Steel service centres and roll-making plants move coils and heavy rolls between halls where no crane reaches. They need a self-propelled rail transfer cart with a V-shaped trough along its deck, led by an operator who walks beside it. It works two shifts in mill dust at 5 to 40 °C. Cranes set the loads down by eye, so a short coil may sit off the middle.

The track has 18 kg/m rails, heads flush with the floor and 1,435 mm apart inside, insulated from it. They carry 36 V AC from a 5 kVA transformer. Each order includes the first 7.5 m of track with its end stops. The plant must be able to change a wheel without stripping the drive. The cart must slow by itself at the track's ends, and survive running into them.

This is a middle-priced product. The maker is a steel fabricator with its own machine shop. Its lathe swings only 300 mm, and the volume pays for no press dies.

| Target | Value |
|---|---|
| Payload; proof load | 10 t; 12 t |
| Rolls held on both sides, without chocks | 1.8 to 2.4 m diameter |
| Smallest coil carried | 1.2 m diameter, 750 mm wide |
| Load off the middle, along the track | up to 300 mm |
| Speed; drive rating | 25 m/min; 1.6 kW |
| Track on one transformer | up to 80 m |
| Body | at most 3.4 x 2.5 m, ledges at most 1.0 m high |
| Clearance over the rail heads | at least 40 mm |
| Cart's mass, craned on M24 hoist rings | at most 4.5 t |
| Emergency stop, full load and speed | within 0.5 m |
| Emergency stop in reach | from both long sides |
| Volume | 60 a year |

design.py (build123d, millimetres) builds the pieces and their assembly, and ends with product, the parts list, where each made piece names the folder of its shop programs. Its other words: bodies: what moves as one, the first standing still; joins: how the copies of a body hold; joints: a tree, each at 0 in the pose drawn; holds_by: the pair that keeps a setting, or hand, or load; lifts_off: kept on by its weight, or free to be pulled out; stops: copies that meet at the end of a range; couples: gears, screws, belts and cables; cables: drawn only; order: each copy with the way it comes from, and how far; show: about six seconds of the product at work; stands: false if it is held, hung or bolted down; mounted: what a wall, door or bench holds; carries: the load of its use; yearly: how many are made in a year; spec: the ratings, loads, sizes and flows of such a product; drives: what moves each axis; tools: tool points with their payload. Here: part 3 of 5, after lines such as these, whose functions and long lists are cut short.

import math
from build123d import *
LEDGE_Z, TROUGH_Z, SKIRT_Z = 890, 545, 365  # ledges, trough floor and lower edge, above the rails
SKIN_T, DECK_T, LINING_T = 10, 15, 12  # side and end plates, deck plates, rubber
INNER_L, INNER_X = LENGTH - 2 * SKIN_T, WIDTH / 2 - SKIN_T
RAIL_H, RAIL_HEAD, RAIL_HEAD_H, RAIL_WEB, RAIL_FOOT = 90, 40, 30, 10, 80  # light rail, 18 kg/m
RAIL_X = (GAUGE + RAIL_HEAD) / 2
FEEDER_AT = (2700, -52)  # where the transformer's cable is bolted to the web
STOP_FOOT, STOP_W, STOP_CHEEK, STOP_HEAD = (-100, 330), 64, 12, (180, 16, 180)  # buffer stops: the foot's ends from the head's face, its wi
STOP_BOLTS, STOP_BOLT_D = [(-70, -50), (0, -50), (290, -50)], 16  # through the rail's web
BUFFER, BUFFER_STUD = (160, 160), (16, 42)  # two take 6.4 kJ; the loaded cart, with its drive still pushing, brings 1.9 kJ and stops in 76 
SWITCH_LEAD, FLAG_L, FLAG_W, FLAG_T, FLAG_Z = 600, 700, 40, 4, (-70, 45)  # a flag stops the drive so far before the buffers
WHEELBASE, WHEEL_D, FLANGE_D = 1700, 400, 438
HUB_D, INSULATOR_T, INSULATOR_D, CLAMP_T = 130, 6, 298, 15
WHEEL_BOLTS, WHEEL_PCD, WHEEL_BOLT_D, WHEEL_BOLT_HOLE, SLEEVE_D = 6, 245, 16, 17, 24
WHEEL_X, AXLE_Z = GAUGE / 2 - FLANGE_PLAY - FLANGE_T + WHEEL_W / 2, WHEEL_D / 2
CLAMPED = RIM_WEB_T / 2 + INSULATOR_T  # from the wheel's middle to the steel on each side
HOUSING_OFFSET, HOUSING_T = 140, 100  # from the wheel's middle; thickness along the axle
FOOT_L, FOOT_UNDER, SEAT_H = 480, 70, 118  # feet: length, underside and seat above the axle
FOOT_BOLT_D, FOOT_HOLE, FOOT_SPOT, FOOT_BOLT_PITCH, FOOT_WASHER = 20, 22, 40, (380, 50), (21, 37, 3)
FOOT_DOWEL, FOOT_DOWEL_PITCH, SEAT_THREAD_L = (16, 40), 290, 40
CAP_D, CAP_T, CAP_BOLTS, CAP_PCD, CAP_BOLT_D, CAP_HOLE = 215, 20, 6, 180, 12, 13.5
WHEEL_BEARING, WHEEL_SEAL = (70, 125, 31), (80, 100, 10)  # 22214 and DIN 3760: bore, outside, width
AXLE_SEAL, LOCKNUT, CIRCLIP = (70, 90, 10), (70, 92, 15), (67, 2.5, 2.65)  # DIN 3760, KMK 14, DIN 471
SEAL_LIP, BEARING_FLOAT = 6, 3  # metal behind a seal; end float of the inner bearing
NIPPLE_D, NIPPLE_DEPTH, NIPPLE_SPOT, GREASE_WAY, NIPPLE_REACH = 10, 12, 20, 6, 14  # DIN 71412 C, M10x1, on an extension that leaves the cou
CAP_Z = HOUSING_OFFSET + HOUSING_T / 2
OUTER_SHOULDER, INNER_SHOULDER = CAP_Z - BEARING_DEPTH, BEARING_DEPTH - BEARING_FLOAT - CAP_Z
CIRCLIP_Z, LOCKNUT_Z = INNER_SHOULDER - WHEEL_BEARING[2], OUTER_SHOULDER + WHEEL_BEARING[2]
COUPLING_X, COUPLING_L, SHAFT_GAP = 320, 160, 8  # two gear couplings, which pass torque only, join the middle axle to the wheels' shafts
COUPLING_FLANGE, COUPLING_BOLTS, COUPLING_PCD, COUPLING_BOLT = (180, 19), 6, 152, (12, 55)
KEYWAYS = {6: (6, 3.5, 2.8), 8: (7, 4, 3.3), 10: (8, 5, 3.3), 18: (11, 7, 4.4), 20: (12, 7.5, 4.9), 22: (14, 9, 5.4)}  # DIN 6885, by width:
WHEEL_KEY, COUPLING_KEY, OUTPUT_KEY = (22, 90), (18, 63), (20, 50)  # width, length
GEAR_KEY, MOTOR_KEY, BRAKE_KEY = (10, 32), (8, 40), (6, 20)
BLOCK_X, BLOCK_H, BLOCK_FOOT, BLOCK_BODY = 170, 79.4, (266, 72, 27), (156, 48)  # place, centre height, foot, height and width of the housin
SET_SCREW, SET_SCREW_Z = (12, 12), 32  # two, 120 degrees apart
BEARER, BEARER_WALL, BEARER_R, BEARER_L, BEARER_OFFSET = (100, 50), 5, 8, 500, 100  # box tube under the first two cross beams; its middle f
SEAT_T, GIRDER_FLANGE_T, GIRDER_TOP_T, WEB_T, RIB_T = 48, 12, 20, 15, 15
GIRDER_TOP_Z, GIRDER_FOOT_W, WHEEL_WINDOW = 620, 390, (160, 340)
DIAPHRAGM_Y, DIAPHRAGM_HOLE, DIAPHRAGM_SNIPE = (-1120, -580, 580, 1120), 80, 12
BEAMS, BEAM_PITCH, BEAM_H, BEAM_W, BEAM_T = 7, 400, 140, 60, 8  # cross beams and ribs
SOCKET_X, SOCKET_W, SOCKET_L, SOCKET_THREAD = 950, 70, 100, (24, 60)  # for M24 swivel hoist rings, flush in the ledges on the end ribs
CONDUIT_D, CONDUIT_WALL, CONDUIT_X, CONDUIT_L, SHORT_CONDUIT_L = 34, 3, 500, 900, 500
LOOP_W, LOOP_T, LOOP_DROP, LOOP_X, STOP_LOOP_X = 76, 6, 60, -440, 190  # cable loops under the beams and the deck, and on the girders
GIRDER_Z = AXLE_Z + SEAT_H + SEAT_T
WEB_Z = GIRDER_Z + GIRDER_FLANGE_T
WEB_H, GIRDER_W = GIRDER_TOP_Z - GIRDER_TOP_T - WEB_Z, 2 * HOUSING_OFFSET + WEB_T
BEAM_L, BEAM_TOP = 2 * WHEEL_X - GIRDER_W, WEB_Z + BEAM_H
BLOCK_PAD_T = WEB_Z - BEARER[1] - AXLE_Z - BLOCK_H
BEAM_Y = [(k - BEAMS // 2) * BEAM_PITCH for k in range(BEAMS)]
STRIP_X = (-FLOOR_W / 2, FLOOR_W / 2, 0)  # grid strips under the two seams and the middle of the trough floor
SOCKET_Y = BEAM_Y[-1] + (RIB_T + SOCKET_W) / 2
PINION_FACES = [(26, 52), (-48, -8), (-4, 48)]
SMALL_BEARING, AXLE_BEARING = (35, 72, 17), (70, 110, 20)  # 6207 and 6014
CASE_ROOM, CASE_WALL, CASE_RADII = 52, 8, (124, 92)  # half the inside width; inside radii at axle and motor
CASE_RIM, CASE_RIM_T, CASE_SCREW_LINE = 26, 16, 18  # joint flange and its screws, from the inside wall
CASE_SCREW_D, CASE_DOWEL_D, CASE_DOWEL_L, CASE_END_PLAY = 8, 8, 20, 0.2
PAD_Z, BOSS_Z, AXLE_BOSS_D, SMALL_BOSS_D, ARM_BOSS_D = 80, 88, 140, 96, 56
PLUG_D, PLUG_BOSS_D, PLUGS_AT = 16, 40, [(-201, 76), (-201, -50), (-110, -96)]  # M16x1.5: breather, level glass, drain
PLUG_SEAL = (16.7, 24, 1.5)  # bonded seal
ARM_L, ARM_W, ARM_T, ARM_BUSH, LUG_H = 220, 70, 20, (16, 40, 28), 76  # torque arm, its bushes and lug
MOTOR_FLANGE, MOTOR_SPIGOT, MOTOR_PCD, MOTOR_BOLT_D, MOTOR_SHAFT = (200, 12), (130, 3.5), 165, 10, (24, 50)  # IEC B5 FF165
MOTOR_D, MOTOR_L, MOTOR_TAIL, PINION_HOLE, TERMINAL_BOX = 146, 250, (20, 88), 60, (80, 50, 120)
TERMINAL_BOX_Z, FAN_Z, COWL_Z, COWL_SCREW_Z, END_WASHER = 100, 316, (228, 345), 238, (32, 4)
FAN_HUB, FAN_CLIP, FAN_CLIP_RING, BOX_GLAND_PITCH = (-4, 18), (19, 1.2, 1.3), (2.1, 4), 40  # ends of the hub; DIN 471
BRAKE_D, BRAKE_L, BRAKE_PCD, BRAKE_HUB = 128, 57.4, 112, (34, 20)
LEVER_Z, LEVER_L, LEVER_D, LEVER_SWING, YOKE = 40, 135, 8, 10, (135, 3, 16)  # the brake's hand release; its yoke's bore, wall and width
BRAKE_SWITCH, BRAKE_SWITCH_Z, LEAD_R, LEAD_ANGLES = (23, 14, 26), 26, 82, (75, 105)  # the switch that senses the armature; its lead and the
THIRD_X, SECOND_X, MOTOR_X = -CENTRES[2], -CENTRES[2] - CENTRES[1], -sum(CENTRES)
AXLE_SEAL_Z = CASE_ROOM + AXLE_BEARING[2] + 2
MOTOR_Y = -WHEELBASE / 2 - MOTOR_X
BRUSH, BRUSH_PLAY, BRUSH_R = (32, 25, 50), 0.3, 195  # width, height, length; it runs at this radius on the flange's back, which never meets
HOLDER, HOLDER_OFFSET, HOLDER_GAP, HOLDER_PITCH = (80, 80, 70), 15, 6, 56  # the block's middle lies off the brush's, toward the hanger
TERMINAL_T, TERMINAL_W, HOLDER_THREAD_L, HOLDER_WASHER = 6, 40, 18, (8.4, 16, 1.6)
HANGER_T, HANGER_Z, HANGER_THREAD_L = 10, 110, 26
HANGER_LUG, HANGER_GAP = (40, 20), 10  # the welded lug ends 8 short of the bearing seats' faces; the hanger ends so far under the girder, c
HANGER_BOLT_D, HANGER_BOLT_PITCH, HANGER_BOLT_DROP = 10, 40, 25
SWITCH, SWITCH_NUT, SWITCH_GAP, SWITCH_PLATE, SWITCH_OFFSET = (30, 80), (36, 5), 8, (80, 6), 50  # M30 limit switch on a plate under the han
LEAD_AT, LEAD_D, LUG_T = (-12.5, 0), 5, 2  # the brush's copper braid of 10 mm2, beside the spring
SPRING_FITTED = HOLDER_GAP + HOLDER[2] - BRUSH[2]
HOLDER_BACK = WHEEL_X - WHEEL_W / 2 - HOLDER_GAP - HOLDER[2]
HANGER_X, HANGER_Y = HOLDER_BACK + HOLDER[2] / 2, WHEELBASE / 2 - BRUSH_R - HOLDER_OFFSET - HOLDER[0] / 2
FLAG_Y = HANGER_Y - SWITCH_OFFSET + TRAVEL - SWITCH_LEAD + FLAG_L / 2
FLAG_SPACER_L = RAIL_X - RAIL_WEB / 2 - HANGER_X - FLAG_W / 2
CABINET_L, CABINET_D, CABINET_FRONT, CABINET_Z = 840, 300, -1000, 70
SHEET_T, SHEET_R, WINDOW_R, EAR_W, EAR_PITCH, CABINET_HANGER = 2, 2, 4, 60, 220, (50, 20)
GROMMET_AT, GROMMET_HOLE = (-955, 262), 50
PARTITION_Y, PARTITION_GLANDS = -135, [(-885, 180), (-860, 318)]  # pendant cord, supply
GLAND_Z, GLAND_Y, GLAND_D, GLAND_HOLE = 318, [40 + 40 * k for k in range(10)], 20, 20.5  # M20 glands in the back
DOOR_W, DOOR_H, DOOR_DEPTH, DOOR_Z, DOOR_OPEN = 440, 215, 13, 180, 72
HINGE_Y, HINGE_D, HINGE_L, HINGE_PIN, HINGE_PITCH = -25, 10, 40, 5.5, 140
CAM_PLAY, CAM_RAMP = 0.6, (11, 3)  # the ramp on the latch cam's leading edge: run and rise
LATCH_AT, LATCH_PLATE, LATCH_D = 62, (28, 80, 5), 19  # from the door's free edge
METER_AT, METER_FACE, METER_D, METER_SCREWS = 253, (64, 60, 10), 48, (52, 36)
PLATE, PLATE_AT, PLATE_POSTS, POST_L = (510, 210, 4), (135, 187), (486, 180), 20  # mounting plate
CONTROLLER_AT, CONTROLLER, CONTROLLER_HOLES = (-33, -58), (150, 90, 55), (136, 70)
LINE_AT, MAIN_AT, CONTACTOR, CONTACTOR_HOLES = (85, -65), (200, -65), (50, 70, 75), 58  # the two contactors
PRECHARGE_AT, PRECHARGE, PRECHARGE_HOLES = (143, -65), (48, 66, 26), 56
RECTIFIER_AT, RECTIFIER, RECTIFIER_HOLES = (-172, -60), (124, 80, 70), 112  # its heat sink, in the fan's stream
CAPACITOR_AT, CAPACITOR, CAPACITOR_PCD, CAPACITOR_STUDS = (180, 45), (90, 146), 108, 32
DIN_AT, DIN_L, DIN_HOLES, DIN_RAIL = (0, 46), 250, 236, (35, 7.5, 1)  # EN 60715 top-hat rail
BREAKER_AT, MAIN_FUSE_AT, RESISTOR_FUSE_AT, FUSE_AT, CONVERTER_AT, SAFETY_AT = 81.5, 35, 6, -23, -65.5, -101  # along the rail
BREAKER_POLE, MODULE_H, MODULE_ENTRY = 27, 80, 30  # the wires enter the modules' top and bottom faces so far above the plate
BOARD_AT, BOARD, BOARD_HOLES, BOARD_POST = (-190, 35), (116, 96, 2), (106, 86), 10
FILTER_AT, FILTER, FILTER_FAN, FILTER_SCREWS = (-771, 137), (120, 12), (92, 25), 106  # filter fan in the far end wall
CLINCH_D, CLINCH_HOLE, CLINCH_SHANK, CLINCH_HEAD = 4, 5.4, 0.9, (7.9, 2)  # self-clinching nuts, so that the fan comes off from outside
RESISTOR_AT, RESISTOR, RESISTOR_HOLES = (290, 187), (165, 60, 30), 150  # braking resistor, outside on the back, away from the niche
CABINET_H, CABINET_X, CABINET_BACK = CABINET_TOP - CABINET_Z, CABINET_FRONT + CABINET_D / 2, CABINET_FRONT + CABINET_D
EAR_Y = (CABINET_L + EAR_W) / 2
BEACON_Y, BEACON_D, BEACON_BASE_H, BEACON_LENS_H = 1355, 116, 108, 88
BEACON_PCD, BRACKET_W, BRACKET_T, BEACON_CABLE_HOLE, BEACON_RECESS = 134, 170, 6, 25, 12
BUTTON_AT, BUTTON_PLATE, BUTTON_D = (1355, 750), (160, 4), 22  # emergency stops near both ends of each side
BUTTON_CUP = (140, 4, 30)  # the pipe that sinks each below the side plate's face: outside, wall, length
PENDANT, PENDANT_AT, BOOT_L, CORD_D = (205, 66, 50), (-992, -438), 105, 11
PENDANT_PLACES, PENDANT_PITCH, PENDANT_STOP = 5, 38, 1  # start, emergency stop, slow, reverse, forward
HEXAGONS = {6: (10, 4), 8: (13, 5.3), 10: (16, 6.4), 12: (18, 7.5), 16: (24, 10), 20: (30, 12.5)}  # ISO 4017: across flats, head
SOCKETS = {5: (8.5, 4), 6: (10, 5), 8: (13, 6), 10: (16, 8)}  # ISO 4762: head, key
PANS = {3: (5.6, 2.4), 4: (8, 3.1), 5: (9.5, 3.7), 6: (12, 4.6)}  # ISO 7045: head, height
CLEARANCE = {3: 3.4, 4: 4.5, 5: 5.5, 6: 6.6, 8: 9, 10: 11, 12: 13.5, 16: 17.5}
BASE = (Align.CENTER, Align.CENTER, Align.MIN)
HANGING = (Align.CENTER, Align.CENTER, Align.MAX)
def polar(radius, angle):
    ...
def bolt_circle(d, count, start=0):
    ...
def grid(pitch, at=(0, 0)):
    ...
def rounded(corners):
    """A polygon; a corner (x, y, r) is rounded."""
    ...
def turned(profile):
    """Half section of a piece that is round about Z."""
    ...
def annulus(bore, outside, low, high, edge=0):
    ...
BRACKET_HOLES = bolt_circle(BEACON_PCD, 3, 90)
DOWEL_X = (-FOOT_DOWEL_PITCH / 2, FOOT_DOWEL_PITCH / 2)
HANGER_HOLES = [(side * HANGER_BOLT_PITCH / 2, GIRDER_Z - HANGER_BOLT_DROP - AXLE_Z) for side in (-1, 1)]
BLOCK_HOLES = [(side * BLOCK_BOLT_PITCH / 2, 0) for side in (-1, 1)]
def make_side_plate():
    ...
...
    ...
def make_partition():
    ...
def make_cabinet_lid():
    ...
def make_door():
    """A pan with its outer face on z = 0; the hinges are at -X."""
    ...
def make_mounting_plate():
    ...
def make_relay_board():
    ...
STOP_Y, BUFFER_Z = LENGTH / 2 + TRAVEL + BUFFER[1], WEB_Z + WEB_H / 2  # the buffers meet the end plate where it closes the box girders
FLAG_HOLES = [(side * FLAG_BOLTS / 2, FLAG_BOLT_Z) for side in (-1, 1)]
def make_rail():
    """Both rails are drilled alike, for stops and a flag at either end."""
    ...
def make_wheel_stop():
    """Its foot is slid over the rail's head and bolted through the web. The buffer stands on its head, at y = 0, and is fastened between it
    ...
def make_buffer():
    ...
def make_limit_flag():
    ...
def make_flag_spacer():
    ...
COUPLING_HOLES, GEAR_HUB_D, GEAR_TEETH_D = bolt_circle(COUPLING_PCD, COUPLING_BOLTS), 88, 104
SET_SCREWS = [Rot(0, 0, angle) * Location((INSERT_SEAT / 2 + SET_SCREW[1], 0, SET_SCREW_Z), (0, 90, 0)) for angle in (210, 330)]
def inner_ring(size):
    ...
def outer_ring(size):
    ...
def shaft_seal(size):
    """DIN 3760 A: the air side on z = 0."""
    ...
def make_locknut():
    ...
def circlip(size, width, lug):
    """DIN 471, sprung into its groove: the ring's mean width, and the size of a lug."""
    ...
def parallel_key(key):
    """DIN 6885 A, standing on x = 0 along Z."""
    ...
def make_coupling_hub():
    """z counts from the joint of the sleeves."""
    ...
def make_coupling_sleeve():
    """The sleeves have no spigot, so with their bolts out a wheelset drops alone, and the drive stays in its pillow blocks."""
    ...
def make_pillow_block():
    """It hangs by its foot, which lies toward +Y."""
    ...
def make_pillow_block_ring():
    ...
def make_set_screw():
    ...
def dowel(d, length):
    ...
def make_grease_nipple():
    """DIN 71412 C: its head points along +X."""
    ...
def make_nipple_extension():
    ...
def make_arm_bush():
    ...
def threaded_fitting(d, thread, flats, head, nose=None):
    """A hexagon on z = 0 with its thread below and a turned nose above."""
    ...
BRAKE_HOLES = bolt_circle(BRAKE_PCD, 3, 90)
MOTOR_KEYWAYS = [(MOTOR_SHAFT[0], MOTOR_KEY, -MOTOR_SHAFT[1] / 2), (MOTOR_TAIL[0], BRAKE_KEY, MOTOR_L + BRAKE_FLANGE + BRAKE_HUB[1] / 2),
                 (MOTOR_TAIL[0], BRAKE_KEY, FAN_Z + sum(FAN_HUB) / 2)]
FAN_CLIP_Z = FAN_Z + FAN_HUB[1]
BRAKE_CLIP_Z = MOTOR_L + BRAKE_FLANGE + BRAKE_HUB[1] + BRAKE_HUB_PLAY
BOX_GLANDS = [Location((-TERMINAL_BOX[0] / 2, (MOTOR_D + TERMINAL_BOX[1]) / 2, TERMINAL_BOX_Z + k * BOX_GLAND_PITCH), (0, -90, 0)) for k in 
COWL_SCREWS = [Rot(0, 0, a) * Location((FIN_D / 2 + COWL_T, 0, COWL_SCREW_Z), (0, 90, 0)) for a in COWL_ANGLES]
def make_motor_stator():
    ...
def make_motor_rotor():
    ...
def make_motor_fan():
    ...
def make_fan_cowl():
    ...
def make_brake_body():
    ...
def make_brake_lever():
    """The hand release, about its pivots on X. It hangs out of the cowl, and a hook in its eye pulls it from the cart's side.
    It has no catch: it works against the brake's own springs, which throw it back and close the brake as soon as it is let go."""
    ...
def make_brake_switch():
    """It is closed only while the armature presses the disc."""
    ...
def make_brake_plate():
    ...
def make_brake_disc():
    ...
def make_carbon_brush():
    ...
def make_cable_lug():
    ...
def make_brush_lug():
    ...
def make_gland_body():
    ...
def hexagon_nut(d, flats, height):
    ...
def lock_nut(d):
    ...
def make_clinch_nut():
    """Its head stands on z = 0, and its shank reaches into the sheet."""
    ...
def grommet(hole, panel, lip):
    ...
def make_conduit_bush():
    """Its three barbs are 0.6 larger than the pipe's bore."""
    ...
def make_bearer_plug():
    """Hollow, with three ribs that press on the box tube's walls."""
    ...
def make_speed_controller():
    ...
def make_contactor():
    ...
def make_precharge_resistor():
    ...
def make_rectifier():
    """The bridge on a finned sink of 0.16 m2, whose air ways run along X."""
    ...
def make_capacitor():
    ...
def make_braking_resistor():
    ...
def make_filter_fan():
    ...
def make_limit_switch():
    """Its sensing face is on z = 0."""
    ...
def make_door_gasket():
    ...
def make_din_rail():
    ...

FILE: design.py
def din_module(width, height, toggle=False):
    """A module that clips behind the lips of the top-hat rail."""
    half = [(DIN_RAIL[0] / 2 - 0.7, 3), (MODULE_H / 2, 3), (MODULE_H / 2, height - 18), (22, height - 18), (22, height)]
    slot = [(DIN_RAIL[0] / 2 - 0.7, DIN_RAIL[1] - DIN_RAIL[2]), (DIN_RAIL[0] / 2, DIN_RAIL[1] - DIN_RAIL[2]), (DIN_RAIL[0] / 2, DIN_RAIL[1])]
    half = slot[::-1] + half
    with BuildPart() as module:
        extrude(Plane.YZ * rounded(half + [(-y, z) for y, z in half[::-1]]), width / 2, both=True)
        if toggle:
            with Locations((0, 6, height)):
                Box(width - 6, 8, 10, align=BASE)
    return module.part


def post(d, flats, length, stud=0):
    """A hexagon spacer, tapped from the top, with a stud below or tapped through."""
    with BuildPart() as spacer:
        add(hexagon_nut(d, flats, length))
        if stud:
            Cylinder(d / 2, 2, align=BASE)
            Cylinder(d / 2, stud, align=HANGING)
    return spacer.part


def make_voltmeter():
    with BuildPart() as meter:
        with BuildSketch():
            RectangleRounded(*METER_FACE[:2], 3)
        extrude(amount=-METER_FACE[2])
        with Locations((0, 8, -METER_FACE[2])):
            Box(METER_FACE[0] - 8, METER_FACE[1] - 24, 1, align=BASE, mode=Mode.SUBTRACT)  # window
        with Locations((0, -19, -METER_FACE[2])):
            Cylinder(3.5, 1.5, align=HANGING)  # zero screw
        Cylinder(METER_D / 2, 32, align=BASE)
        with Locations((0, -METER_SCREWS[1] / 2)):
            with GridLocations(METER_SCREWS[0], 0, 2, 1):
                Cylinder(3 / 2, 8, align=HANGING, mode=Mode.SUBTRACT)
    return meter.part


def make_latch_body():
    with BuildPart() as latch:
        with BuildSketch():
            RectangleRounded(*LATCH_PLATE[:2], 8)
        extrude(amount=-LATCH_PLATE[2])
        fillet(latch.edges().group_by(Axis.Z)[0], 2)
        Cylinder(LATCH_D / 2, DOOR_DEPTH + SHEET_T + CAM_PLAY - 0.1, align=BASE)
        Hole(8.1 / 2)
    return latch.part


def make_latch_handle():
    with BuildPart() as handle:
        with BuildSketch(Plane.XY.offset(-LATCH_PLATE[2])):
            with Locations((0, -12)):
                SlotOverall(44, 16, rotation=90)
        extrude(amount=-5)
        with Locations((0, 0, -LATCH_PLATE[2])):
            Cylinder(8 / 2, LATCH_PLATE[2] + DOOR_DEPTH + SHEET_T + 5, align=BASE)
    return handle.part


def make_latch_cam():
    under, (run, rise) = DOOR_DEPTH + SHEET_T + CAM_PLAY, CAM_RAMP
    with BuildPart() as cam:
        with BuildSketch(Plane.XY.offset(under)):
            with Locations((0, -12)):
                SlotOverall(42, 16, rotation=90)
            Circle(8 / 2, mode=Mode.SUBTRACT)
        extrude(amount=4)
        extrude(Plane.XZ.offset(10) * rounded([(8 - run, under), (8, under), (8, under + rise)]), 24, mode=Mode.SUBTRACT)  # the ramp draws the door shut
    return cam.part


def make_hinge_pin_half():
    return drilled([(0, -HINGE_L / 2), (HINGE_D, -HINGE_L / 2, 2.5), (HINGE_D, 0), (HINGE_PIN, 0), (HINGE_PIN, 14, 0.8), (0, 14)])


def make_hinge_socket_half():
    return drilled([(HINGE_PIN + 0.2, 0), (HINGE_D, 0), (HINGE_D, HINGE_L / 2, 2.5), (0, HINGE_L / 2), (0, 15), (HINGE_PIN + 0.2, 15)])


def make_beacon_base():
    with BuildPart() as base:
        revolve(turned([(0, 0), (BEACON_PCD + 16, 0), (BEACON_PCD + 16, 5, 1), (BEACON_D + 2, 5), (BEACON_D, BEACON_BASE_H, 2), (BEACON_D - 12, BEACON_BASE_H), (BEACON_D - 12, BEACON_BASE_H + 8),
                        (40, BEACON_BASE_H + 8), (40, BEACON_BASE_H + 55, 6), (0, BEACON_BASE_H + 55)]), Axis.Z)
        with Locations(*BRACKET_HOLES):
            Hole(CLEARANCE[5] / 2)
        Cylinder(BEACON_CABLE_HOLE / 2 + 8, BEACON_RECESS, align=BASE, mode=Mode.SUBTRACT)  # terminal recess
    return base.part


def make_beacon_lens():
    outside, inside = BEACON_D / 2 - 3, BEACON_D / 2 - 6
    section = [(inside, 0), (outside, 0), (outside - 3, BEACON_LENS_H, 26), (0, BEACON_LENS_H), (0, BEACON_LENS_H - 3), (inside - 3, BEACON_LENS_H - 3, 23), (inside, 8)]
    with BuildPart() as lens:
        revolve(Plane.XZ * rounded(section), Axis.Z)
    return lens.part


def make_stop_button_body():
    return drilled([(0, -13), (BUTTON_D, -13), (BUTTON_D, 0), (29.5, 0), (29.5, 11, 1), (18.3, 11), (18.3, 5), (0, 5)])


def make_stop_button_head():
    with BuildPart() as head:
        revolve(Plane.XZ * rounded([(0, 10), (9.15, 10), (9.15, 20), (20, 20, 1.5), (20, 39, 9.5), (0, 39)]), Axis.Z)
    return head.part


def make_stop_button_contacts():
    with BuildPart() as contacts:
        with Locations((0, 0, -13)):
            Box(29.5, 29.5, 6, align=HANGING)
        with Locations((0, 0, -19)):
            with GridLocations(10, 0, 2, 1):
                Box(9.7, 38, 28, align=HANGING)
    return contacts.part


def make_pendant_case():
    with BuildPart() as case:
        Box(*PENDANT, align=BASE)
        fillet(case.edges(), 12)
    return case.part

def make_pendant_key():
    return drilled([(0, 0), (26, 0), (24, 5, 1.5), (0, 5)])


def make_pendant_mushroom():
    return drilled([(0, 0), (24, 0), (24, 8), (34, 8, -1.5), (34, 18, -7), (0, 18)])


def make_pendant_boot():
    return drilled([(0, 0), (26, 0), (26, 40), (CORD_D + 3, BOOT_L), (0, BOOT_L)])


# ================================================================ bought: fasteners
def shank(d, length):
    return turned([(0, -length), (d, -length, 0.6 if d > 4 else 0.12 * d), (d, 0), (0, 0)])


def hexagon_bolt(d, length):
    flats, head = HEXAGONS[d]
    with BuildPart() as bolt:
        with BuildSketch():
            RegularPolygon(flats / 2, 6, major_radius=False)
        extrude(amount=head)
        revolve(turned([(0, 0), (flats, 0), (1.2 * flats, 0.2 * head), (1.2 * flats, 0.8 * head), (flats, head), (0, head)]), Axis.Z, mode=Mode.INTERSECT)
        revolve(shank(d, length), Axis.Z)
    return bolt.part


def socket_screw(d, length):
    head, key = SOCKETS[d]
    with BuildPart() as screw:
        revolve(turned([(0, 0), (head, 0), (head, d, 0.09 * d), (0, d)]), Axis.Z)
        with BuildSketch(Plane.XY.offset(d)):
            RegularPolygon(key / 2, 6, major_radius=False)
        extrude(amount=-0.55 * d, mode=Mode.SUBTRACT)
        revolve(shank(d, length), Axis.Z)
    return screw.part


def pan_screw(d, length):
    head, height = PANS[d]
    with BuildPart() as screw:
        revolve(turned([(0, 0), (head, 0), (head, height, 0.45 * height), (0, height)]), Axis.Z)
        with Locations((0, 0, height)):
            with PolarLocations(0, 2, angular_range=180):
                Box(0.5 * head, 0.12 * head, 0.5 * height, align=HANGING, mode=Mode.SUBTRACT)
        revolve(shank(d, length), Axis.Z)
    return screw.part


# ================================================================ places
def frame(origin, x, z):
    return Location(Plane(origin, x_dir=x, z_dir=z))


def on(places, points, z=0, turn=Location()):
    """Each of the points (x, y), at height z, on each of the places."""
    return [place * Pos(*point, z) * turn for place in places for point in points]


def collector_lug(k, layer, angle):
    """A lug on the k-th collector, which points so many degrees above the way to the cart's middle."""
    (side, end), (ahead, up) = CORNERS[k], polar(1, angle)
    out = Vector(-side, 0, 0)
    return frame(COLLECTORS[k].position + out * (TERMINAL_T + layer * LUG_T), Vector(0, -end * ahead, up).cross(out), out)


SIDES, ORIGIN, RAIL_HEADS = (-1, 1), [(0, 0)], Pos(0, 0, RAIL_H)
TURNS = [Rot(0, 0, 0), Rot(0, 0, 180)]
OVER, ACROSS, ALONG = Rot(180, 0, 0), Rot(90, 0, 0), Location(Plane.YZ)
CORNERS = [(side, end) for end in SIDES for side in SIDES]  # 1 and 2 are driven, 3 and 4 idle
STOPS = [turn * Pos(side * RAIL_X, STOP_Y, 0) for turn in TURNS for side in SIDES]
STOP_HOLES = [stop * Pos(0, y, z) * ALONG for stop in STOPS for y, z in STOP_BOLTS]
BUFFERS = [stop * Pos(0, 0, BUFFER_Z) * ACROSS for stop in STOPS]
FLAGS = [turn * Pos(HANGER_X + FLAG_W / 2, -FLAG_Y, 0) for turn in TURNS]
FLAG_FIXINGS = [flag * Pos(0, y, z) * ALONG for flag in FLAGS for y, z in FLAG_HOLES]
GIRDERS = [Pos(side * WHEEL_X, 0, 0) for side in SIDES]
RIBS = [Pos(0, y, 0) * turn * Pos(0, RIB_T / 2, 0) * ACROSS for y in BEAM_Y for turn in TURNS]
LIFTING_POINTS, LIFTING_RIBS = [Pos(side * SOCKET_X, end * SOCKET_Y, LEDGE_Z - LINING_T) for side, end in CORNERS], [2, 1, 2 * BEAMS, 2 * BEAMS - 1]
WHEELS = [frame((side * WHEEL_X, end * WHEELBASE / 2, AXLE_Z), (0, -1, 0), (side, 0, 0)) for side, end in CORNERS]
HOUSINGS = [frame((side * (WHEEL_X + way * CAP_Z), end * WHEELBASE / 2, AXLE_Z), (0, side * way, 0), (side * way, 0, 0)) for side, end in CORNERS for way in (1, -1)]
FEET = [housing * Pos(0, FOOT_UNDER, -HOUSING_T / 2) * ACROSS for housing in HOUSINGS]
NIPPLE_WAYS = [facing for side, end in CORNERS for facing in ((side, 0, 0), (0, end, 0))]  # the outer ones face the cart's side, the inner ones its end
NIPPLES = [frame((housing * Pos(*NIPPLE_AT)).position, facing, (0, 0, -1)) for housing, facing in zip(HOUSINGS, NIPPLE_WAYS)]
HOUSING_SEALS = on(HOUSINGS, ORIGIN, SEAL_LIP + WHEEL_SEAL[2] - HOUSING_T, OVER)  # the lips face out: they keep dirt off and let spent grease pass
WHEEL_BEARINGS = [wheel * Pos(0, 0, z) for wheel in WHEELS for z in (OUTER_SHOULDER, CIRCLIP_Z)]
COUPLINGS = [wheel * Pos(0, 0, COUPLING_X - WHEEL_X) for wheel in WHEELS[:2]]
COUPLING_HALVES = [coupling * turn for turn in (Location(), OVER) for coupling in COUPLINGS]  # 1 and 2 on the middle axle, 3 and 4 on the wheels' shafts
BLOCKS = [frame((side * BLOCK_X, -WHEELBASE / 2, AXLE_Z), (0, side, 0), (side, 0, 0)) for side in SIDES]
BLOCK_FEET = [block * Pos(0, BLOCK_H - BLOCK_FOOT[2], 0) * ACROSS for block in BLOCKS]
REDUCER = frame((0, -WHEELBASE / 2, AXLE_Z), (0, -1, 0), (-1, 0, 0))
HALVES = [REDUCER, REDUCER * OVER]
SECOND, THIRD, INPUT = (REDUCER * Pos(x, 0, 0) for x in (SECOND_X, THIRD_X, MOTOR_X))
SMALL_BEARINGS = on(HALVES, [(SECOND_X, 0), (THIRD_X, 0)], CASE_ROOM)
MOTOR = INPUT * Pos(0, 0, PAD_Z)
BRAKE = MOTOR * Pos(0, 0, MOTOR_L)
LEVER = BRAKE * Pos(0, 0, LEVER_Z)
ARM_EYES = [frame((BOSS_Z, MOTOR_Y, z), (0, 1, 0), (1, 0, 0)) for z in (AXLE_Z, AXLE_Z + ARM_L)]
COLLECTORS = [frame((side * HOLDER_BACK, end * (WHEELBASE / 2 - BRUSH_R), AXLE_Z), (0, -end, 0), (side, 0, 0)) for side, end in CORNERS]
HANGERS = [frame((side * HANGER_X, end * HANGER_Y, AXLE_Z), (end, 0, 0), (0, -end, 0)) for side, end in CORNERS]
HOLDER_SCREWS = on(HANGERS, [(0, side * HOLDER_PITCH / 2) for side in SIDES], HANGER_T)
LUGS = [*[collector_lug(k, 0, 30) for k in range(4)], *[collector_lug(k, 1, -30) for k in range(2)]]
BRUSH_LUGS = [collector_lug(k, layer, -125) * Rot(0, 0, 90) for k, layer in enumerate((2, 2, 1, 1))]
SWITCHES = [turn * Pos(HANGER_X, SWITCH_OFFSET - HANGER_Y, 0) * Rot(0, 0, 180) for turn in TURNS]  # under hangers 2 and 3
FEEDERS = [frame((side * (RAIL_X + RAIL_WEB / 2), *FEEDER_AT), (0, 0, -side), (side, 0, 0)) for side in SIDES]
CABINET = Pos(CABINET_X, 0, CABINET_Z)
GLANDS = [*[frame((CABINET_BACK, y, GLAND_Z), (0, 0, 1), (1, 0, 0)) for y in GLAND_Y], *[Pos(x, PARTITION_Y - SHEET_T, z) * ACROSS for x, z in PARTITION_GLANDS]]
PANEL = frame((CABINET_BACK - SHEET_T - POST_L - PLATE[2], *PLATE_AT), (0, -1, 0), (-1, 0, 0))
FILTER_PLACE = frame((FILTER_AT[0], CABINET_L / 2, FILTER_AT[1]), (1, 0, 0), (0, 1, 0))
BACK = Pos(CABINET_BACK, 0, 0) * ALONG
HINGE = (CABINET_FRONT - HINGE_D / 2, HINGE_Y, DOOR_Z)
HINGES = [Pos(*HINGE) * Pos(0, 0, side * HINGE_PITCH / 2) for side in SIDES]
DOOR = Pos(*HINGE) * Rot(0, 0, DOOR_OPEN) * Pos(HINGE_D / 2 - DOOR_DEPTH, (HINGE_D + DOOR_W) / 2, 0) * ALONG
LATCH, METER = (DOOR * Pos(DOOR_W / 2 - x, 0, 0) for x in (LATCH_AT, METER_AT))
BEACONS = [turn * Pos(0, -BEACON_Y, WEB_Z - BRACKET_T) * Rot(0, 180, 0) for turn in TURNS]
BUTTONS = [turn * Pos(INNER_X - BUTTON_CUP[2], end * BUTTON_AT[0], BUTTON_AT[1]) * ALONG for turn in TURNS for end in SIDES]  # 1 and 2 on the far side, 3 and 4 on the cabinet's
CONDUIT_Z, CROSS_CONDUIT_Y = WEB_Z - CONDUIT_D / 2, BEAM_Y[2] + BEAM_W / 2 - RIB_T / 2
END_CONDUIT_Y = (BEAM_Y[-1] + BEAM_Y[-2]) / 2
CONDUITS = [Pos(side * CONDUIT_X, 0, CONDUIT_Z) * ACROSS for side in SIDES]
SHORT_CONDUITS = [*[Pos(-CONDUIT_X, end * END_CONDUIT_Y, CONDUIT_Z) * ACROSS for end in SIDES], Pos(0, CROSS_CONDUIT_Y, CONDUIT_Z) * ALONG]
BEARERS = [Pos(side * BLOCK_X, -WHEELBASE / 2 - BEARER_OFFSET, WEB_Z - BEARER[1] / 2) * ACROSS for side in SIDES]
BEARER_MOUTHS = [place * turn * Pos(0, 0, BEARER_L / 2) for place in BEARERS for turn in (Location(), OVER)]
CONDUIT_MOUTHS = [place * turn * Pos(0, 0, length / 2) for places, length in ((CONDUITS, CONDUIT_L), (SHORT_CONDUITS, SHORT_CONDUIT_L)) for place in places for turn in (Location(), OVER)]
LOOP_Z, DECK_LOOP_Z, GIRDER_LOOP_Z = WEB_Z - LOOP_DROP, BEAM_TOP - LOOP_DROP, GIRDER_TOP_Z + LOOP_DROP
HUNG_LOOPS = [*[Pos(LOOP_X, y + (BEAM_W - RIB_T + LOOP_T) / 2, LOOP_Z) * ACROSS for y in BEAM_Y[2:5]],
              *[Pos(side * STOP_LOOP_X - LOOP_T / 2, end * BEACON_Y, DECK_LOOP_Z) * ALONG for side, end in CORNERS]]
LOOPS = [*HUNG_LOOPS, *[turn * Pos(WHEEL_X, end * BEACON_Y, GIRDER_LOOP_Z) * ALONG * Rot(0, 0, 180) for turn in TURNS for end in SIDES]]
PLUGS = on(HALVES[1:], COVER_PLUGS, PLUG_Z + PLUG_SEAL[2])
HAND = Pos(*PENDANT_AT, LEDGE_Z)
KEYS = on([HAND], [(PENDANT_PITCH * (k - PENDANT_PLACES // 2), 0) for k in range(PENDANT_PLACES)], PENDANT[2])
BOOT = HAND * Pos(PENDANT[0] / 2, 0, PENDANT[2] / 2) * Rot(0, 90, 0)


def keyed(place, keyways):
    return [place * Pos(d / 2 - KEYWAYS[key[0]][1], 0, z) for d, key, z in keyways]


def each(places, piece):
    return [place * piece for place in places]


if __name__ == "__main__":
    assembly = Compound(children=[
        *each([Pos(side * RAIL_X, 0, 0) for side in SIDES], make_rail()),  # Rail
        *each(STOPS, make_wheel_stop()),  # Wheel stop
        *each(on(STOP_HOLES, ORIGIN, STOP_W / 2), hexagon_bolt(STOP_BOLT_D, 90)),  # Stop bolt
        *each(on(STOP_HOLES, ORIGIN, -STOP_W / 2, OVER), lock_nut(STOP_BOLT_D)),  # Stop nut
        *each(BUFFERS, make_buffer()),  # Buffer
        *each(on(BUFFERS, ORIGIN, -STOP_HEAD[1], OVER), lock_nut(BUFFER_STUD[0])),  # Buffer nut
        *each(FLAGS, make_limit_flag()),  # Limit flag
        *each(on(FLAG_FIXINGS, ORIGIN, FLAG_SPACER_L / 2), make_flag_spacer()),  # Flag spacer
        *each(on(FLAG_FIXINGS, ORIGIN, -FLAG_T, OVER), hexagon_bolt(10, 100)),  # Flag bolt
        *each(on(FLAG_FIXINGS, ORIGIN, FLAG_SPACER_L + RAIL_WEB), lock_nut(10)),  # Flag nut
        *each(on(FEEDERS, ORIGIN, LUG_T), socket_screw(6, 20)),  # Feeder screw
        *each(on(FEEDERS, ORIGIN, -RAIL_WEB, OVER), lock_nut(6)),  # Feeder nut

        *each([turn * Pos(INNER_X, 0, SKIRT_Z) * ALONG for turn in TURNS[::-1]], make_side_plate()),  # Side plate
        *each([turn * Pos(0, -INNER_L / 2, 0) * ACROSS for turn in TURNS], make_end_plate()),  # End plate
        *each(TURNS[::-1], make_shoulder_plate()),  # Shoulder plate
        Pos(0, 0, BEAM_TOP) * make_trough_floor(),  # Trough floor-1
        *each(TURNS[::-1], make_shoulder_lining()),  # Shoulder lining
        *each(LIFTING_POINTS, make_socket_cover()),  # Socket cover
        Pos(0, 0, BEAM_TOP + DECK_T) * make_floor_lining(),  # Floor lining-1
        *each(on(GIRDERS, ORIGIN, GIRDER_Z), make_girder_bottom()),  # Girder bottom
        *each(on(GIRDERS, [(side * HOUSING_OFFSET - WEB_T / 2, 0) for side in SIDES], WEB_Z, ALONG), make_girder_web()),  # Girder web
        *each(on(GIRDERS, [(0, y + RIB_T / 2) for y in DIAPHRAGM_Y], WEB_Z + WEB_H / 2, ACROSS), make_diaphragm()),  # Diaphragm
        *each(on(GIRDERS, ORIGIN, WEB_Z + WEB_H), make_girder_top()),  # Girder top
        *each(on(FEET, ORIGIN, FOOT_UNDER - SEAT_H - SEAT_T, OVER), make_bearing_seat()),  # Bearing seat
        *each(on(FEET, [(x, 0) for x in DOWEL_X], FOOT_UNDER - SEAT_H - FOOT_DOWEL[1] / 2), dowel(*FOOT_DOWEL)),  # Foot dowel
        *each([Pos(0, y - RIB_T / 2, WEB_Z + BEAM_H / 2) * Rot(-90, 0, 0) for y in BEAM_Y], make_cross_beam()),  # Cross beam
        *each([Pos(x - RIB_T / 2, y - RIB_T / 2 + BEAM_T, BEAM_TOP) * ALONG for y in BEAM_Y[:-1] for x in STRIP_X], make_grid_strip()),  # Grid strip
        *each(RIBS, make_shoulder_rib()),  # Shoulder rib
        *each(LIFTING_POINTS, make_lifting_socket()),  # Lifting socket
        *each(CONDUITS, make_conduit()),  # Conduit
        *each(SHORT_CONDUITS, make_short_conduit()),  # Short conduit
        *each(CONDUIT_MOUTHS, make_conduit_bush()),  # Conduit bush
        *each(LOOPS, make_cable_loop()),  # Cable loop
        *each(LOOPS, grommet(GROMMET_HOLE, LOOP_T, GROMMET_HOLE + 6)),  # Loop grommet
        *each([Pos(CABINET_X, end * EAR_Y, GIRDER_Z) for end in SIDES], make_cabinet_hanger()),  # Cabinet hanger
        *each(on(HANGERS, ORIGIN, HANGER_T), make_hanger_lug()),  # Hanger lug
        *each([turn * Pos(0, -BEACON_Y, WEB_Z - BRACKET_T) for turn in TURNS], make_beacon_bracket()),  # Beacon bracket
        *each(on(BUTTONS, ORIGIN, BUTTON_CUP[2] / 2), make_button_cup()),  # Button cup
        *each(on(BUTTONS, ORIGIN, -BUTTON_PLATE[1]), make_button_plate()),  # Button plate
        ARM_EYES[1] * Pos(0, 0, -ARM_T) * make_torque_lug(),  # Torque lug-1
        *each(BEARERS, make_drive_bearer()),  # Drive bearer
        *each(BEARER_MOUTHS, make_bearer_plug()),  # Bearer plug
        *each(on(BLOCK_FEET, ORIGIN, -BLOCK_FOOT[2] - BLOCK_PAD_T, OVER), make_bearer_pad()),  # Bearer pad

        *each(WHEELS, make_wheel_rim()),  # Wheel rim
        *each(WHEELS, make_wheel_centre()),  # Wheel centre
        *each([wheel * turn * Pos(0, 0, -CLAMPED) for wheel in WHEELS for turn in (OVER, Location())], make_insulating_ring()),  # Insulating ring
        *each(on(WHEELS, WHEEL_HOLES), make_bolt_sleeve()),  # Bolt sleeve
        *each(on(WHEELS, ORIGIN, -CLAMPED - CLAMP_T), make_clamp_ring()),  # Clamp ring
        *each(on(WHEELS, WHEEL_HOLES, -CLAMPED - CLAMP_T, OVER), hexagon_bolt(WHEEL_BOLT_D, 70)),  # Wheel bolt
        *each(WHEELS[:2], make_drive_shaft()),  # Drive shaft
        *each(WHEELS[2:], make_idle_shaft()),  # Idle shaft
        *each([keyed(wheel, IDLE_KEYWAYS)[0] for wheel in WHEELS], parallel_key(WHEEL_KEY)),  # Wheel key
        *each(HOUSINGS, make_bearing_housing()),  # Bearing housing
        *each(HOUSING_SEALS, shaft_seal(WHEEL_SEAL)),  # Housing seal
        *each(NIPPLES, make_nipple_extension()),  # Nipple extension
        *each(on(NIPPLES, ORIGIN, NIPPLE_REACH), make_grease_nipple()),  # Grease nipple
        *each(WHEEL_BEARINGS, inner_ring(WHEEL_BEARING)),  # Wheel bearing inner ring
        *each(WHEEL_BEARINGS, outer_ring(WHEEL_BEARING)),  # Wheel bearing outer ring
        *each(on(WHEELS, ORIGIN, LOCKNUT_Z), make_locknut()),  # Locknut
        *each(on(WHEELS, ORIGIN, CIRCLIP_Z), circlip(CIRCLIP, 5.4, 9)),  # Circlip
        *each(HOUSINGS[::2], make_outer_cap()),  # Outer cap
        *each(HOUSINGS[1:4:2], make_open_cap()),  # Open cap
        *each(HOUSINGS[5::2], make_inner_cap()),  # Inner cap
        *each(on(HOUSINGS, CAP_HOLES, CAP_T), hexagon_bolt(CAP_BOLT_D, 40)),  # Cap bolt
        *each(on(FEET, grid(FOOT_BOLT_PITCH)), drilled(annulus(*FOOT_WASHER[:2], 0, FOOT_WASHER[2]))),  # Foot washer
        *each(on(FEET, grid(FOOT_BOLT_PITCH), FOOT_WASHER[2]), hexagon_bolt(FOOT_BOLT_D, 80)),  # Foot bolt
        *each([*on(HOUSINGS[1:4:2], ORIGIN, CAP_T - 3, OVER), *on(HALVES, ORIGIN, AXLE_SEAL_Z + AXLE_SEAL[2], OVER)], shaft_seal(AXLE_SEAL)),  # Axle seal
        *each(BLOCKS, make_pillow_block()),  # Pillow block
        *each(BLOCKS, make_pillow_block_ring()),  # Pillow block ring
        *each([block * screw for block in BLOCKS for screw in SET_SCREWS], make_set_screw()),  # Set screw
        *each(on(BLOCK_FEET, BLOCK_HOLES), drilled(annulus(*FOOT_WASHER[:2], 0, FOOT_WASHER[2]))),  # Block washer
        *each(on(BLOCK_FEET, BLOCK_HOLES, FOOT_WASHER[2]), hexagon_bolt(FOOT_BOLT_D, 60)),  # Block bolt
        *each(COUPLING_HALVES, make_coupling_hub()),  # Coupling hub
        *each(COUPLING_HALVES, make_coupling_sleeve()),  # Coupling sleeve
        *each([*[keyed(wheel, DRIVE_KEYWAYS)[1] for wheel in WHEELS[:2]], *keyed(REDUCER, AXLE_KEYWAYS[:0:-1])], parallel_key(COUPLING_KEY)),  # Coupling key
        *each(on(COUPLINGS, COUPLING_HOLES, COUPLING_FLANGE[1]), hexagon_bolt(*COUPLING_BOLT)),  # Coupling bolt
        *each(on(COUPLINGS, COUPLING_HOLES, -COUPLING_FLANGE[1], OVER), lock_nut(COUPLING_BOLT[0])),  # Coupling nut

        HALVES[0] * make_gear_case(),  # Gear case-1
        HALVES[1] * make_gear_cover(),  # Gear cover-1
        *each(on(HALVES[:1], CASE_DOWELS, -CASE_DOWEL_L / 2), dowel(CASE_DOWEL_D, CASE_DOWEL_L)),  # Case dowel
        *each(on(HALVES[1:], CASE_SCREWS, CASE_RIM_T), socket_screw(CASE_SCREW_D, 30)),  # Case screw
        *each(on(PLUGS, ORIGIN, -PLUG_SEAL[2]), drilled(annulus(*PLUG_SEAL[:2], 0, PLUG_SEAL[2]))),  # Plug seal
        PLUGS[0] * threaded_fitting(PLUG_D, 12, 22, 6, [(12, 6), (12, 10), (20, 10), (20, 18, 2)]),  # Breather-1
        PLUGS[1] * threaded_fitting(PLUG_D, 10, 22, 7, [(14, 7), (12, 8)]),  # Level glass-1
        PLUGS[2] * threaded_fitting(PLUG_D, 12, 22, 9),  # Drain plug-1
        REDUCER * make_middle_axle(),  # Middle axle-1
        REDUCER * make_output_wheel(),  # Output wheel-1
        keyed(REDUCER, AXLE_KEYWAYS)[0] * parallel_key(OUTPUT_KEY),  # Output key-1
        *each(on(HALVES, ORIGIN, CASE_ROOM), inner_ring(AXLE_BEARING)),  # Axle bearing inner ring
        *each(on(HALVES, ORIGIN, CASE_ROOM), outer_ring(AXLE_BEARING)),  # Axle bearing outer ring
        THIRD * make_third_shaft(),  # Third shaft-1
        THIRD * make_second_wheel(),  # Second wheel-1
        SECOND * make_second_shaft(),  # Second shaft-1
        SECOND * make_first_wheel(),  # First wheel-1
        *each(keyed(SECOND, SECOND_KEYWAYS) + keyed(THIRD, THIRD_KEYWAYS), parallel_key(GEAR_KEY)),  # Gear key
        *each(SMALL_BEARINGS, inner_ring(SMALL_BEARING)),  # Gear bearing inner ring
        *each(SMALL_BEARINGS, outer_ring(SMALL_BEARING)),  # Gear bearing outer ring
        INPUT * make_motor_pinion(),  # Motor pinion-1
        keyed(MOTOR, MOTOR_KEYWAYS)[0] * parallel_key(MOTOR_KEY),  # Motor key-1
        INPUT * Pos(0, 0, PINION_FACES[0][0]) * make_end_washer(),  # End washer-1
        INPUT * Pos(0, 0, PINION_FACES[0][0] - END_WASHER[1]) * OVER * socket_screw(8, 25),  # Pinion screw-1
        MOTOR * make_motor_stator(),  # Motor stator-1
        MOTOR * make_motor_rotor(),  # Motor rotor-1
        *each(on([MOTOR], bolt_circle(MOTOR_PCD, 4, 45), MOTOR_FLANGE[1]), socket_screw(MOTOR_BOLT_D, 30)),  # Motor screw
        keyed(MOTOR, MOTOR_KEYWAYS)[1] * parallel_key(BRAKE_KEY),  # Brake key-1
        BRAKE * make_brake_body(),  # Brake body-1
        BRAKE * make_brake_plate(),  # Brake plate-1
        BRAKE * make_brake_disc(),  # Brake disc-1
        MOTOR * Pos(0, 0, BRAKE_CLIP_Z) * OVER * circlip(FAN_CLIP, *FAN_CLIP_RING),  # Brake circlip-1
        LEVER * make_brake_lever(),  # Brake lever-1
        BRAKE * Rot(0, 0, LEAD_ANGLES[1]) * make_brake_switch(),  # Brake switch-1
        *each(on([BRAKE], BRAKE_HOLES, BRAKE_L), socket_screw(6, 70)),  # Brake screw
        keyed(MOTOR, MOTOR_KEYWAYS)[2] * parallel_key(BRAKE_KEY),  # Fan key-1
        MOTOR * Pos(0, 0, FAN_Z) * make_motor_fan(),  # Motor fan-1
        MOTOR * Pos(0, 0, FAN_CLIP_Z) * OVER * circlip(FAN_CLIP, *FAN_CLIP_RING),  # Fan circlip-1
        *each([MOTOR * gland for gland in BOX_GLANDS], make_gland_body()),  # Box gland
        MOTOR * make_fan_cowl(),  # Fan cowl-1
        *each([MOTOR * screw for screw in COWL_SCREWS], pan_screw(4, 8)),  # Cowl screw
        frame((BOSS_Z + (ARM_BUSH[2] - ARM_T) / 2, MOTOR_Y, AXLE_Z + ARM_L / 2), (0, 0, 1), (1, 0, 0)) * make_torque_arm(),  # Torque arm-1
        *each(ARM_EYES, make_arm_bush()),  # Arm bush
        ARM_EYES[0] * Pos(0, 0, ARM_BUSH[2]) * hexagon_bolt(ARM_BUSH[0], 50),  # Arm bolt-1
        ARM_EYES[1] * Pos(0, 0, ARM_BUSH[2]) * hexagon_bolt(ARM_BUSH[0], 70),  # Lug bolt-1

        ARM_EYES[1] * Pos(0, 0, -ARM_T) * OVER * lock_nut(ARM_BUSH[0]),  # Lug nut-1

        *each(HANGERS, make_collector_hanger()),  # Collector hanger
        *each(on(HANGERS, HANGER_HOLES, HANGER_T + HANGER_LUG[1]), hexagon_bolt(HANGER_BOLT_D, 30)),  # Hanger bolt
        *each(on(SWITCHES, ORIGIN, HANGER_Z - SWITCH_PLATE[1]), make_switch_plate()),  # Switch plate
        *each(COLLECTORS, make_brush_holder()),  # Brush holder
        *each(on(COLLECTORS, ORIGIN, SPRING_FITTED), make_carbon_brush()),  # Carbon brush
        *each(COLLECTORS, make_brush_spring()),  # Brush spring
        *each(on(COLLECTORS, ORIGIN, -TERMINAL_T), make_terminal_plate()),  # Terminal plate
        *each(on(COLLECTORS, [(0, side * HOLDER_PITCH / 2) for side in SIDES], -TERMINAL_T, OVER), socket_screw(5, 16)),  # Terminal plate screw
        *each(HOLDER_SCREWS, drilled(annulus(*HOLDER_WASHER[:2], 0, HOLDER_WASHER[2]))),  # Holder washer
        *each(on(HOLDER_SCREWS, ORIGIN, HOLDER_WASHER[2]), socket_screw(8, 30)),  # Holder screw
        *each(LUGS + FEEDERS, make_cable_lug()),  # Cable lug
        *each(BRUSH_LUGS, make_brush_lug()),  # Brush lug
        *each(on(BRUSH_LUGS, ORIGIN, LUG_T), socket_screw(6, 12)),  # Terminal screw
        *each(on(SWITCHES, ORIGIN, FLAG_Z[1] + SWITCH_GAP), make_limit_switch()),  # Limit switch
        *each([nut for switch in SWITCHES for nut in (switch * Pos(0, 0, HANGER_Z), switch * Pos(0, 0, HANGER_Z - SWITCH_PLATE[1]) * OVER)], hexagon_nut(SWITCH[0], *SWITCH_NUT)),  # Switch nut

        CABINET * make_cabinet_body(),  # Cabinet body-1
        Pos(CABINET_BACK - SHEET_T, 0, CABINET_Z) * ALONG * make_cabinet_back(),  # Cabinet back-1
        CABINET * Pos(0, -CABINET_L / 2, 0) * Rot(0, 0, -90) * make_niche_end(),  # Niche end-1
        CABINET * Pos(0, CABINET_L / 2, 0) * Rot(0, 0, 90) * make_cabinet_end(),  # Cabinet end-1
        CABINET * Pos(0, PARTITION_Y, SHEET_T) * ACROSS * make_partition(),  # Partition-1
        CABINET * Pos(0, 0, CABINET_H) * make_cabinet_lid(),  # Cabinet lid-1
        *each(on([CABINET], grid((EAR_PITCH, 2 * EAR_Y)), CABINET_H - SHEET_T, OVER), hexagon_bolt(10, 20)),  # Cabinet bolt
        Pos(GROMMET_AT[0], SHEET_T - CABINET_L / 2, GROMMET_AT[1]) * ACROSS * grommet(GROMMET_HOLE, SHEET_T, GROMMET_HOLE + 12),  # Grommet-1
        *each(GLANDS, make_gland_body()),  # Gland
        *each(on(GLANDS, ORIGIN, -SHEET_T, OVER), hexagon_nut(GLAND_D, 26, 6)),  # Gland nut
        FILTER_PLACE * make_filter_fan(),  # Filter fan-1
        *each(on([FILTER_PLACE], FILTER_HOLES, FILTER[1]), pan_screw(CLINCH_D, 20)),  # Filter screw
        *each(on([FILTER_PLACE], FILTER_HOLES, -SHEET_T, OVER), make_clinch_nut()),  # Filter nut
        BACK * Pos(*RESISTOR_AT) * make_braking_resistor(),  # Braking resistor-1
        *each(on([BACK], RESISTOR_SCREWS, 2), pan_screw(5, 12)),  # Resistor screw
        *each(on([BACK], RESISTOR_SCREWS, -SHEET_T, OVER), lock_nut(5)),  # Resistor nut
        *each(HINGES, make_hinge_pin_half()),  # Hinge pin half
        *each(HINGES, make_hinge_socket_half()),  # Hinge socket half
        DOOR * make_door(),  # Door-1
        DOOR * Pos(0, 0, SHEET_T) * make_door_gasket(),  # Door gasket-1
        LATCH * make_latch_body(),  # Latch body-1
        LATCH * Pos(0, 0, SHEET_T) * hexagon_nut(LATCH_D, 23, 4),  # Latch nut-1
        LATCH * make_latch_handle(),  # Latch handle-1
        LATCH * make_latch_cam(),  # Latch cam-1
        METER * make_voltmeter(),  # Voltmeter-1
        *each(on([DOOR], METER_HOLES, SHEET_T), pan_screw(3, 8)),  # Meter screw
        PANEL * Pos(0, 0, -PLATE[2]) * make_mounting_plate(),  # Mounting plate-1
        *each(on([PANEL], grid(PLATE_POSTS), -PLATE[2] - POST_L), post(6, 10, POST_L)),  # Plate post
        *each(on([PANEL], grid(PLATE_POSTS), -PLATE[2] - POST_L - SHEET_T, OVER) + on([PANEL], grid(PLATE_POSTS)), pan_screw(6, 10)),  # Post screw
        PANEL * Pos(*CONTROLLER_AT) * make_speed_controller(),  # Speed controller-1
        PANEL * Pos(*LINE_AT) * make_contactor(),  # Line contactor-1
        PANEL * Pos(*MAIN_AT) * make_contactor(),  # Main contactor-1
        PANEL * Pos(*PRECHARGE_AT) * make_precharge_resistor(),  # Precharge resistor-1
        PANEL * Pos(*RECTIFIER_AT) * make_rectifier(),  # Rectifier-1
        PANEL * Pos(*CAPACITOR_AT) * make_capacitor(),  # Capacitor-1
        PANEL * Pos(*DIN_AT) * make_din_rail(),  # Top-hat rail-1
        *each(on([PANEL], UNIT_SCREWS, 4), pan_screw(4, 8)),  # Unit screw
        *each(on([PANEL], RAIL_SCREWS, DIN_RAIL[2]), pan_screw(4, 6)),  # Rail screw
        PANEL * Pos(*DIN_AT) * Pos(BREAKER_AT, 0) * din_module(2 * BREAKER_POLE, 72, toggle=True),  # Circuit breaker-1
        PANEL * Pos(*DIN_AT) * Pos(CONVERTER_AT, 0) * din_module(45, 60),  # Converter-1
        PANEL * Pos(*DIN_AT) * Pos(FUSE_AT, 0) * din_module(36, 66),  # Control fuse-1
        PANEL * Pos(*DIN_AT) * Pos(RESISTOR_FUSE_AT, 0) * din_module(18, 66),  # Resistor fuse-1
        PANEL * Pos(*DIN_AT) * Pos(MAIN_FUSE_AT, 0) * din_module(35, 76),  # Main fuse-1
        PANEL * Pos(*DIN_AT) * Pos(SAFETY_AT, 0) * din_module(22.5, 114),  # Safety relay-1
        PANEL * Pos(*BOARD_AT, BOARD_POST) * make_relay_board(),  # Relay board-1
        *each(on([PANEL], grid(BOARD_HOLES, BOARD_AT)), post(3, 5.5, BOARD_POST, stud=PLATE[2])),  # Board post
        *each(on([PANEL], grid(BOARD_HOLES, BOARD_AT), BOARD_POST + BOARD[2]), pan_screw(3, 8)),  # Board screw

        *each(on(BEACONS, ORIGIN, -BRACKET_T), grommet(BEACON_CABLE_HOLE, BRACKET_T, BEACON_CABLE_HOLE + 5)),  # Beacon grommet
        *each(BEACONS, make_beacon_base()),  # Beacon base
        *each(on(BEACONS, ORIGIN, BEACON_BASE_H), make_beacon_lens()),  # Beacon lens
        *each(on(BEACONS, BRACKET_HOLES, 5), pan_screw(5, 10)),  # Beacon screw
        *each(BUTTONS, make_stop_button_body()),  # Emergency stop body
        *each(BUTTONS, make_stop_button_head()),  # Emergency stop head
        *each(on(BUTTONS, ORIGIN, -BUTTON_PLATE[1], OVER), hexagon_nut(BUTTON_D, 27, 6)),  # Emergency stop nut
        *each(BUTTONS, make_stop_button_contacts()),  # Emergency stop contacts
        HAND * make_pendant_case(),  # Pendant case-1
        *each(KEYS[:PENDANT_STOP] + KEYS[PENDANT_STOP + 1:], make_pendant_key()),  # Pendant key
        KEYS[PENDANT_STOP] * make_pendant_mushroom(),  # Pendant mushroom-1
        BOOT * make_pendant_boot(),  # Pendant boot-1
    ])
    assembly.location = RAIL_HEADS


# ================================================================ product
STEEL, ORANGE, BLACK, CREAM, GREY = "mild steel S235", "#f4500f paint", "#1c1c1c paint", "#d6d4b8 paint", "#5d6b70 paint"
UP, DOWN, LEFT, RIGHT, NEAR, FAR = [0, 0, 1], [0, 0, -1], [-1, 0, 0], [1, 0, 0], [0, -1, 0], [0, 1, 0]


def made(names, material, finish):
    return {name: {"folder": name.lower().replace(" ", "_"), "material": material, "finish": finish} for name in names}


def bought(name, material, finish, grams, *threads):
    return {"bought": name, "material": material, "finish": finish, "grams": grams, **({"threads": list(threads)} if threads else {})}


def thread(male, d, pitch, start, end):
    return {"male": male, "d": d, "pitch": pitch, "from": list(start), "to": list(end)}


def axial(male, d, pitch, start, end, at=(0, 0)):
    return thread(male, d, pitch, (*at, start), (*at, end))


def at(place, *point):
    return list((place * Pos(*point or (0, 0, 0))).position)


def above_floor(point):
    return at(RAIL_HEADS, *point)


def way(place, *direction):
    return [b - a for a, b in zip(at(place), at(place, *direction))]


def c(name, *numbers):
    return [f"{name}-{k}" for k in numbers or (1,)]


def lot(name, count, k=1):
    """The k-th lot of so many copies."""
    return c(name, *range((k - 1) * count + 1, k * count + 1))


def joined(kind, firsts, seconds):
    return [[a, b, kind] for a in firsts for b in seconds]


def paired(kind, firsts, seconds):
    return [[a, b, kind] for a, b in zip(firsts, seconds)]


def put(copies, direction=None, travel=0):
    return {"put": copies, "from": direction, "travel": travel} if direction else {"put": copies}


def group(name, steps):
    return {"group": name, "steps": steps}


def minus(direction):
    return [-v for v in direction]


MOTOR_NAME = "DC traction motor 36 V 1.6 kW 1450 rpm 55 A, finned frame, thermal switch, oil-tight flange B5 FF165, shaft 24"
BRAKE_NAME = "spring-applied brake 16 N m, 24 V, bore 20, 128 x 57.4, flange, with spring-return hand release and release-monitoring microswitch"
COUPLING_NAME = "flanged double gear coupling, 3000 N m, 180 x 160, bores 65 H7 with keyways, 1 offset, 4 end float"
BLOCK_NAME = "pillow block ball bearing UCP214, bore 70, self-aligning, with two set screws"
SWITCH_NAME = "inductive limit switch M30 x 1.5, range 15, two-wire NC, 10 to 30 V 0.2 A, with two nuts"
GLAND_NAME, HINGE_NAME = "nylon cable gland M20 x 1.5 with locknut, sealing insert for one or two cables of 5 to 13 mm", "weld-on pin hinge, 10 x 40"
LATCH_NAME, BEACON_NAME = "flat quarter-turn cabinet latch with handle, detent and ramped cam, 28 x 80", "warning beacon with sounder, red LED, 24 V 5 W"
BUTTON_NAME = "emergency stop button, 22 mm, red mushroom, 2 NC contacts 24 V 10 A"
PENDANT_NAME = "pendant switch station, start, slow, reverse, forward and a latching emergency stop with 2 NC contacts, 24 V 5 A"
PIECES = {
    **made(["Side plate", "End plate", "Shoulder plate", "Trough floor", "Girder bottom", "Girder web", "Girder top", "Diaphragm", "Bearing seat", "Cross beam", "Grid strip", "Shoulder rib",
            "Lifting socket", "Conduit", "Short conduit", "Button cup", "Cabinet hanger", "Collector hanger", "Switch plate", "Beacon bracket", "Torque lug", "Cable loop",
            "Hanger lug", "Drive bearer", "Bearer pad"], STEEL, ORANGE),
    **made(["Button plate"], STEEL, "yellow paint"),
    **made(["Shoulder lining", "Floor lining", "Socket cover"], "rubber NBR", "#45484a rubber"),
    **made(["Wheel rim"], "alloy steel 42CrMo4", "blackened steel"),
    **made(["Wheel centre"], "cast steel", "#7d2426 paint"),
    **made(["Clamp ring"], STEEL, "#7d2426 paint"),
    **made(["Insulating ring", "Bolt sleeve", "Brush holder"], "phenolic laminate", "#6b3a22 plastic"),
    **made(["Drive shaft", "Idle shaft", "Middle axle"], "alloy steel 42CrMo4", "steel"),
    **made(["End washer"], "steel C45", "blackened steel"),
    **made(["Bearing housing", "Outer cap", "Inner cap", "Open cap"], "ductile iron", BLACK),
    **made(["Gear case", "Gear cover"], "cast iron", GREY),
    **made(["Motor pinion", "First wheel", "Second shaft", "Second wheel", "Third shaft", "Output wheel"], "case-hardening steel 16MnCr5", "steel"),
    **made(["Torque arm", "Limit flag", "Flag spacer"], STEEL, BLACK),
    **made(["Terminal plate"], "brass C260", "brass"),
    **made(["Brush spring"], "stainless steel 304", "stainless steel"),
    **made(["Cabinet body", "Cabinet back", "Niche end", "Cabinet end", "Partition", "Cabinet lid", "Door"], "steel DC01", CREAM),
    **made(["Mounting plate"], "galvanised steel DX51D", "zinc steel"),
    **made(["Relay board"], "FR4", "green plastic"),
    "Rail": bought("light rail 18 kg/m, 7.5 m", "rail steel", "blackened steel", 135000),
    "Wheel stop": bought("bolt-on buffer stop for 18 kg/m rail, 50 kN, buffer 489 above the head", "cast steel", BLACK, 40500),
    "Buffer": bought("cellular polyurethane crane buffer 160 x 160, stud M16, 3.2 kJ at 72 kN", "polyurethane", "black rubber", 2100, axial(True, BUFFER_STUD[0], 2, -BUFFER_STUD[1], 0)),
    **{f"Coupling {part}": bought(COUPLING_NAME, "steel C45", "blackened steel", grams) for part, grams in (("hub", 1950), ("sleeve", 3600))},
    "Pillow block": bought(BLOCK_NAME, "cast iron", GREY, 4400),
    "Pillow block ring": bought(BLOCK_NAME, "bearing steel 100Cr6", "steel", 1050, *[thread(False, SET_SCREW[0], 1.5, at(screw, 0, 0, -4), at(screw, 0, 0, -SET_SCREW[1])) for screw in SET_SCREWS]),
    "Set screw": bought(BLOCK_NAME, "steel", "blackened steel", 8, axial(True, SET_SCREW[0], 1.5, -SET_SCREW[1], 0)),
    "Coupling bolt": bought("fitted bolt for a gear coupling, 10.9, ground shank 12, 55 long", "alloy steel 42CrMo4", "blackened steel", 65,
                           axial(True, COUPLING_BOLT[0], 1.75, -COUPLING_BOLT[1], 2 - 2 * COUPLING_FLANGE[1])),
    **{f"{name} {ring} ring": bought(sold, "bearing steel 100Cr6", "steel", grams) for name, sold, masses in (
        ("Wheel bearing", "spherical roller bearing 22214, 70 x 125 x 31", (550, 1000)), ("Axle bearing", "ball bearing 6014, 70 x 110 x 20", (230, 370)),
        ("Gear bearing", "ball bearing 6207, 35 x 72 x 17", (100, 190))) for ring, grams in zip(("inner", "outer"), masses)},
    "Housing seal": bought("rotary shaft seal 80 x 100 x 10, type A, nbr", "rubber NBR", "black rubber", 62),
    "Axle seal": bought("rotary shaft seal 70 x 90 x 10, type A, nbr", "rubber NBR", "black rubber", 55),
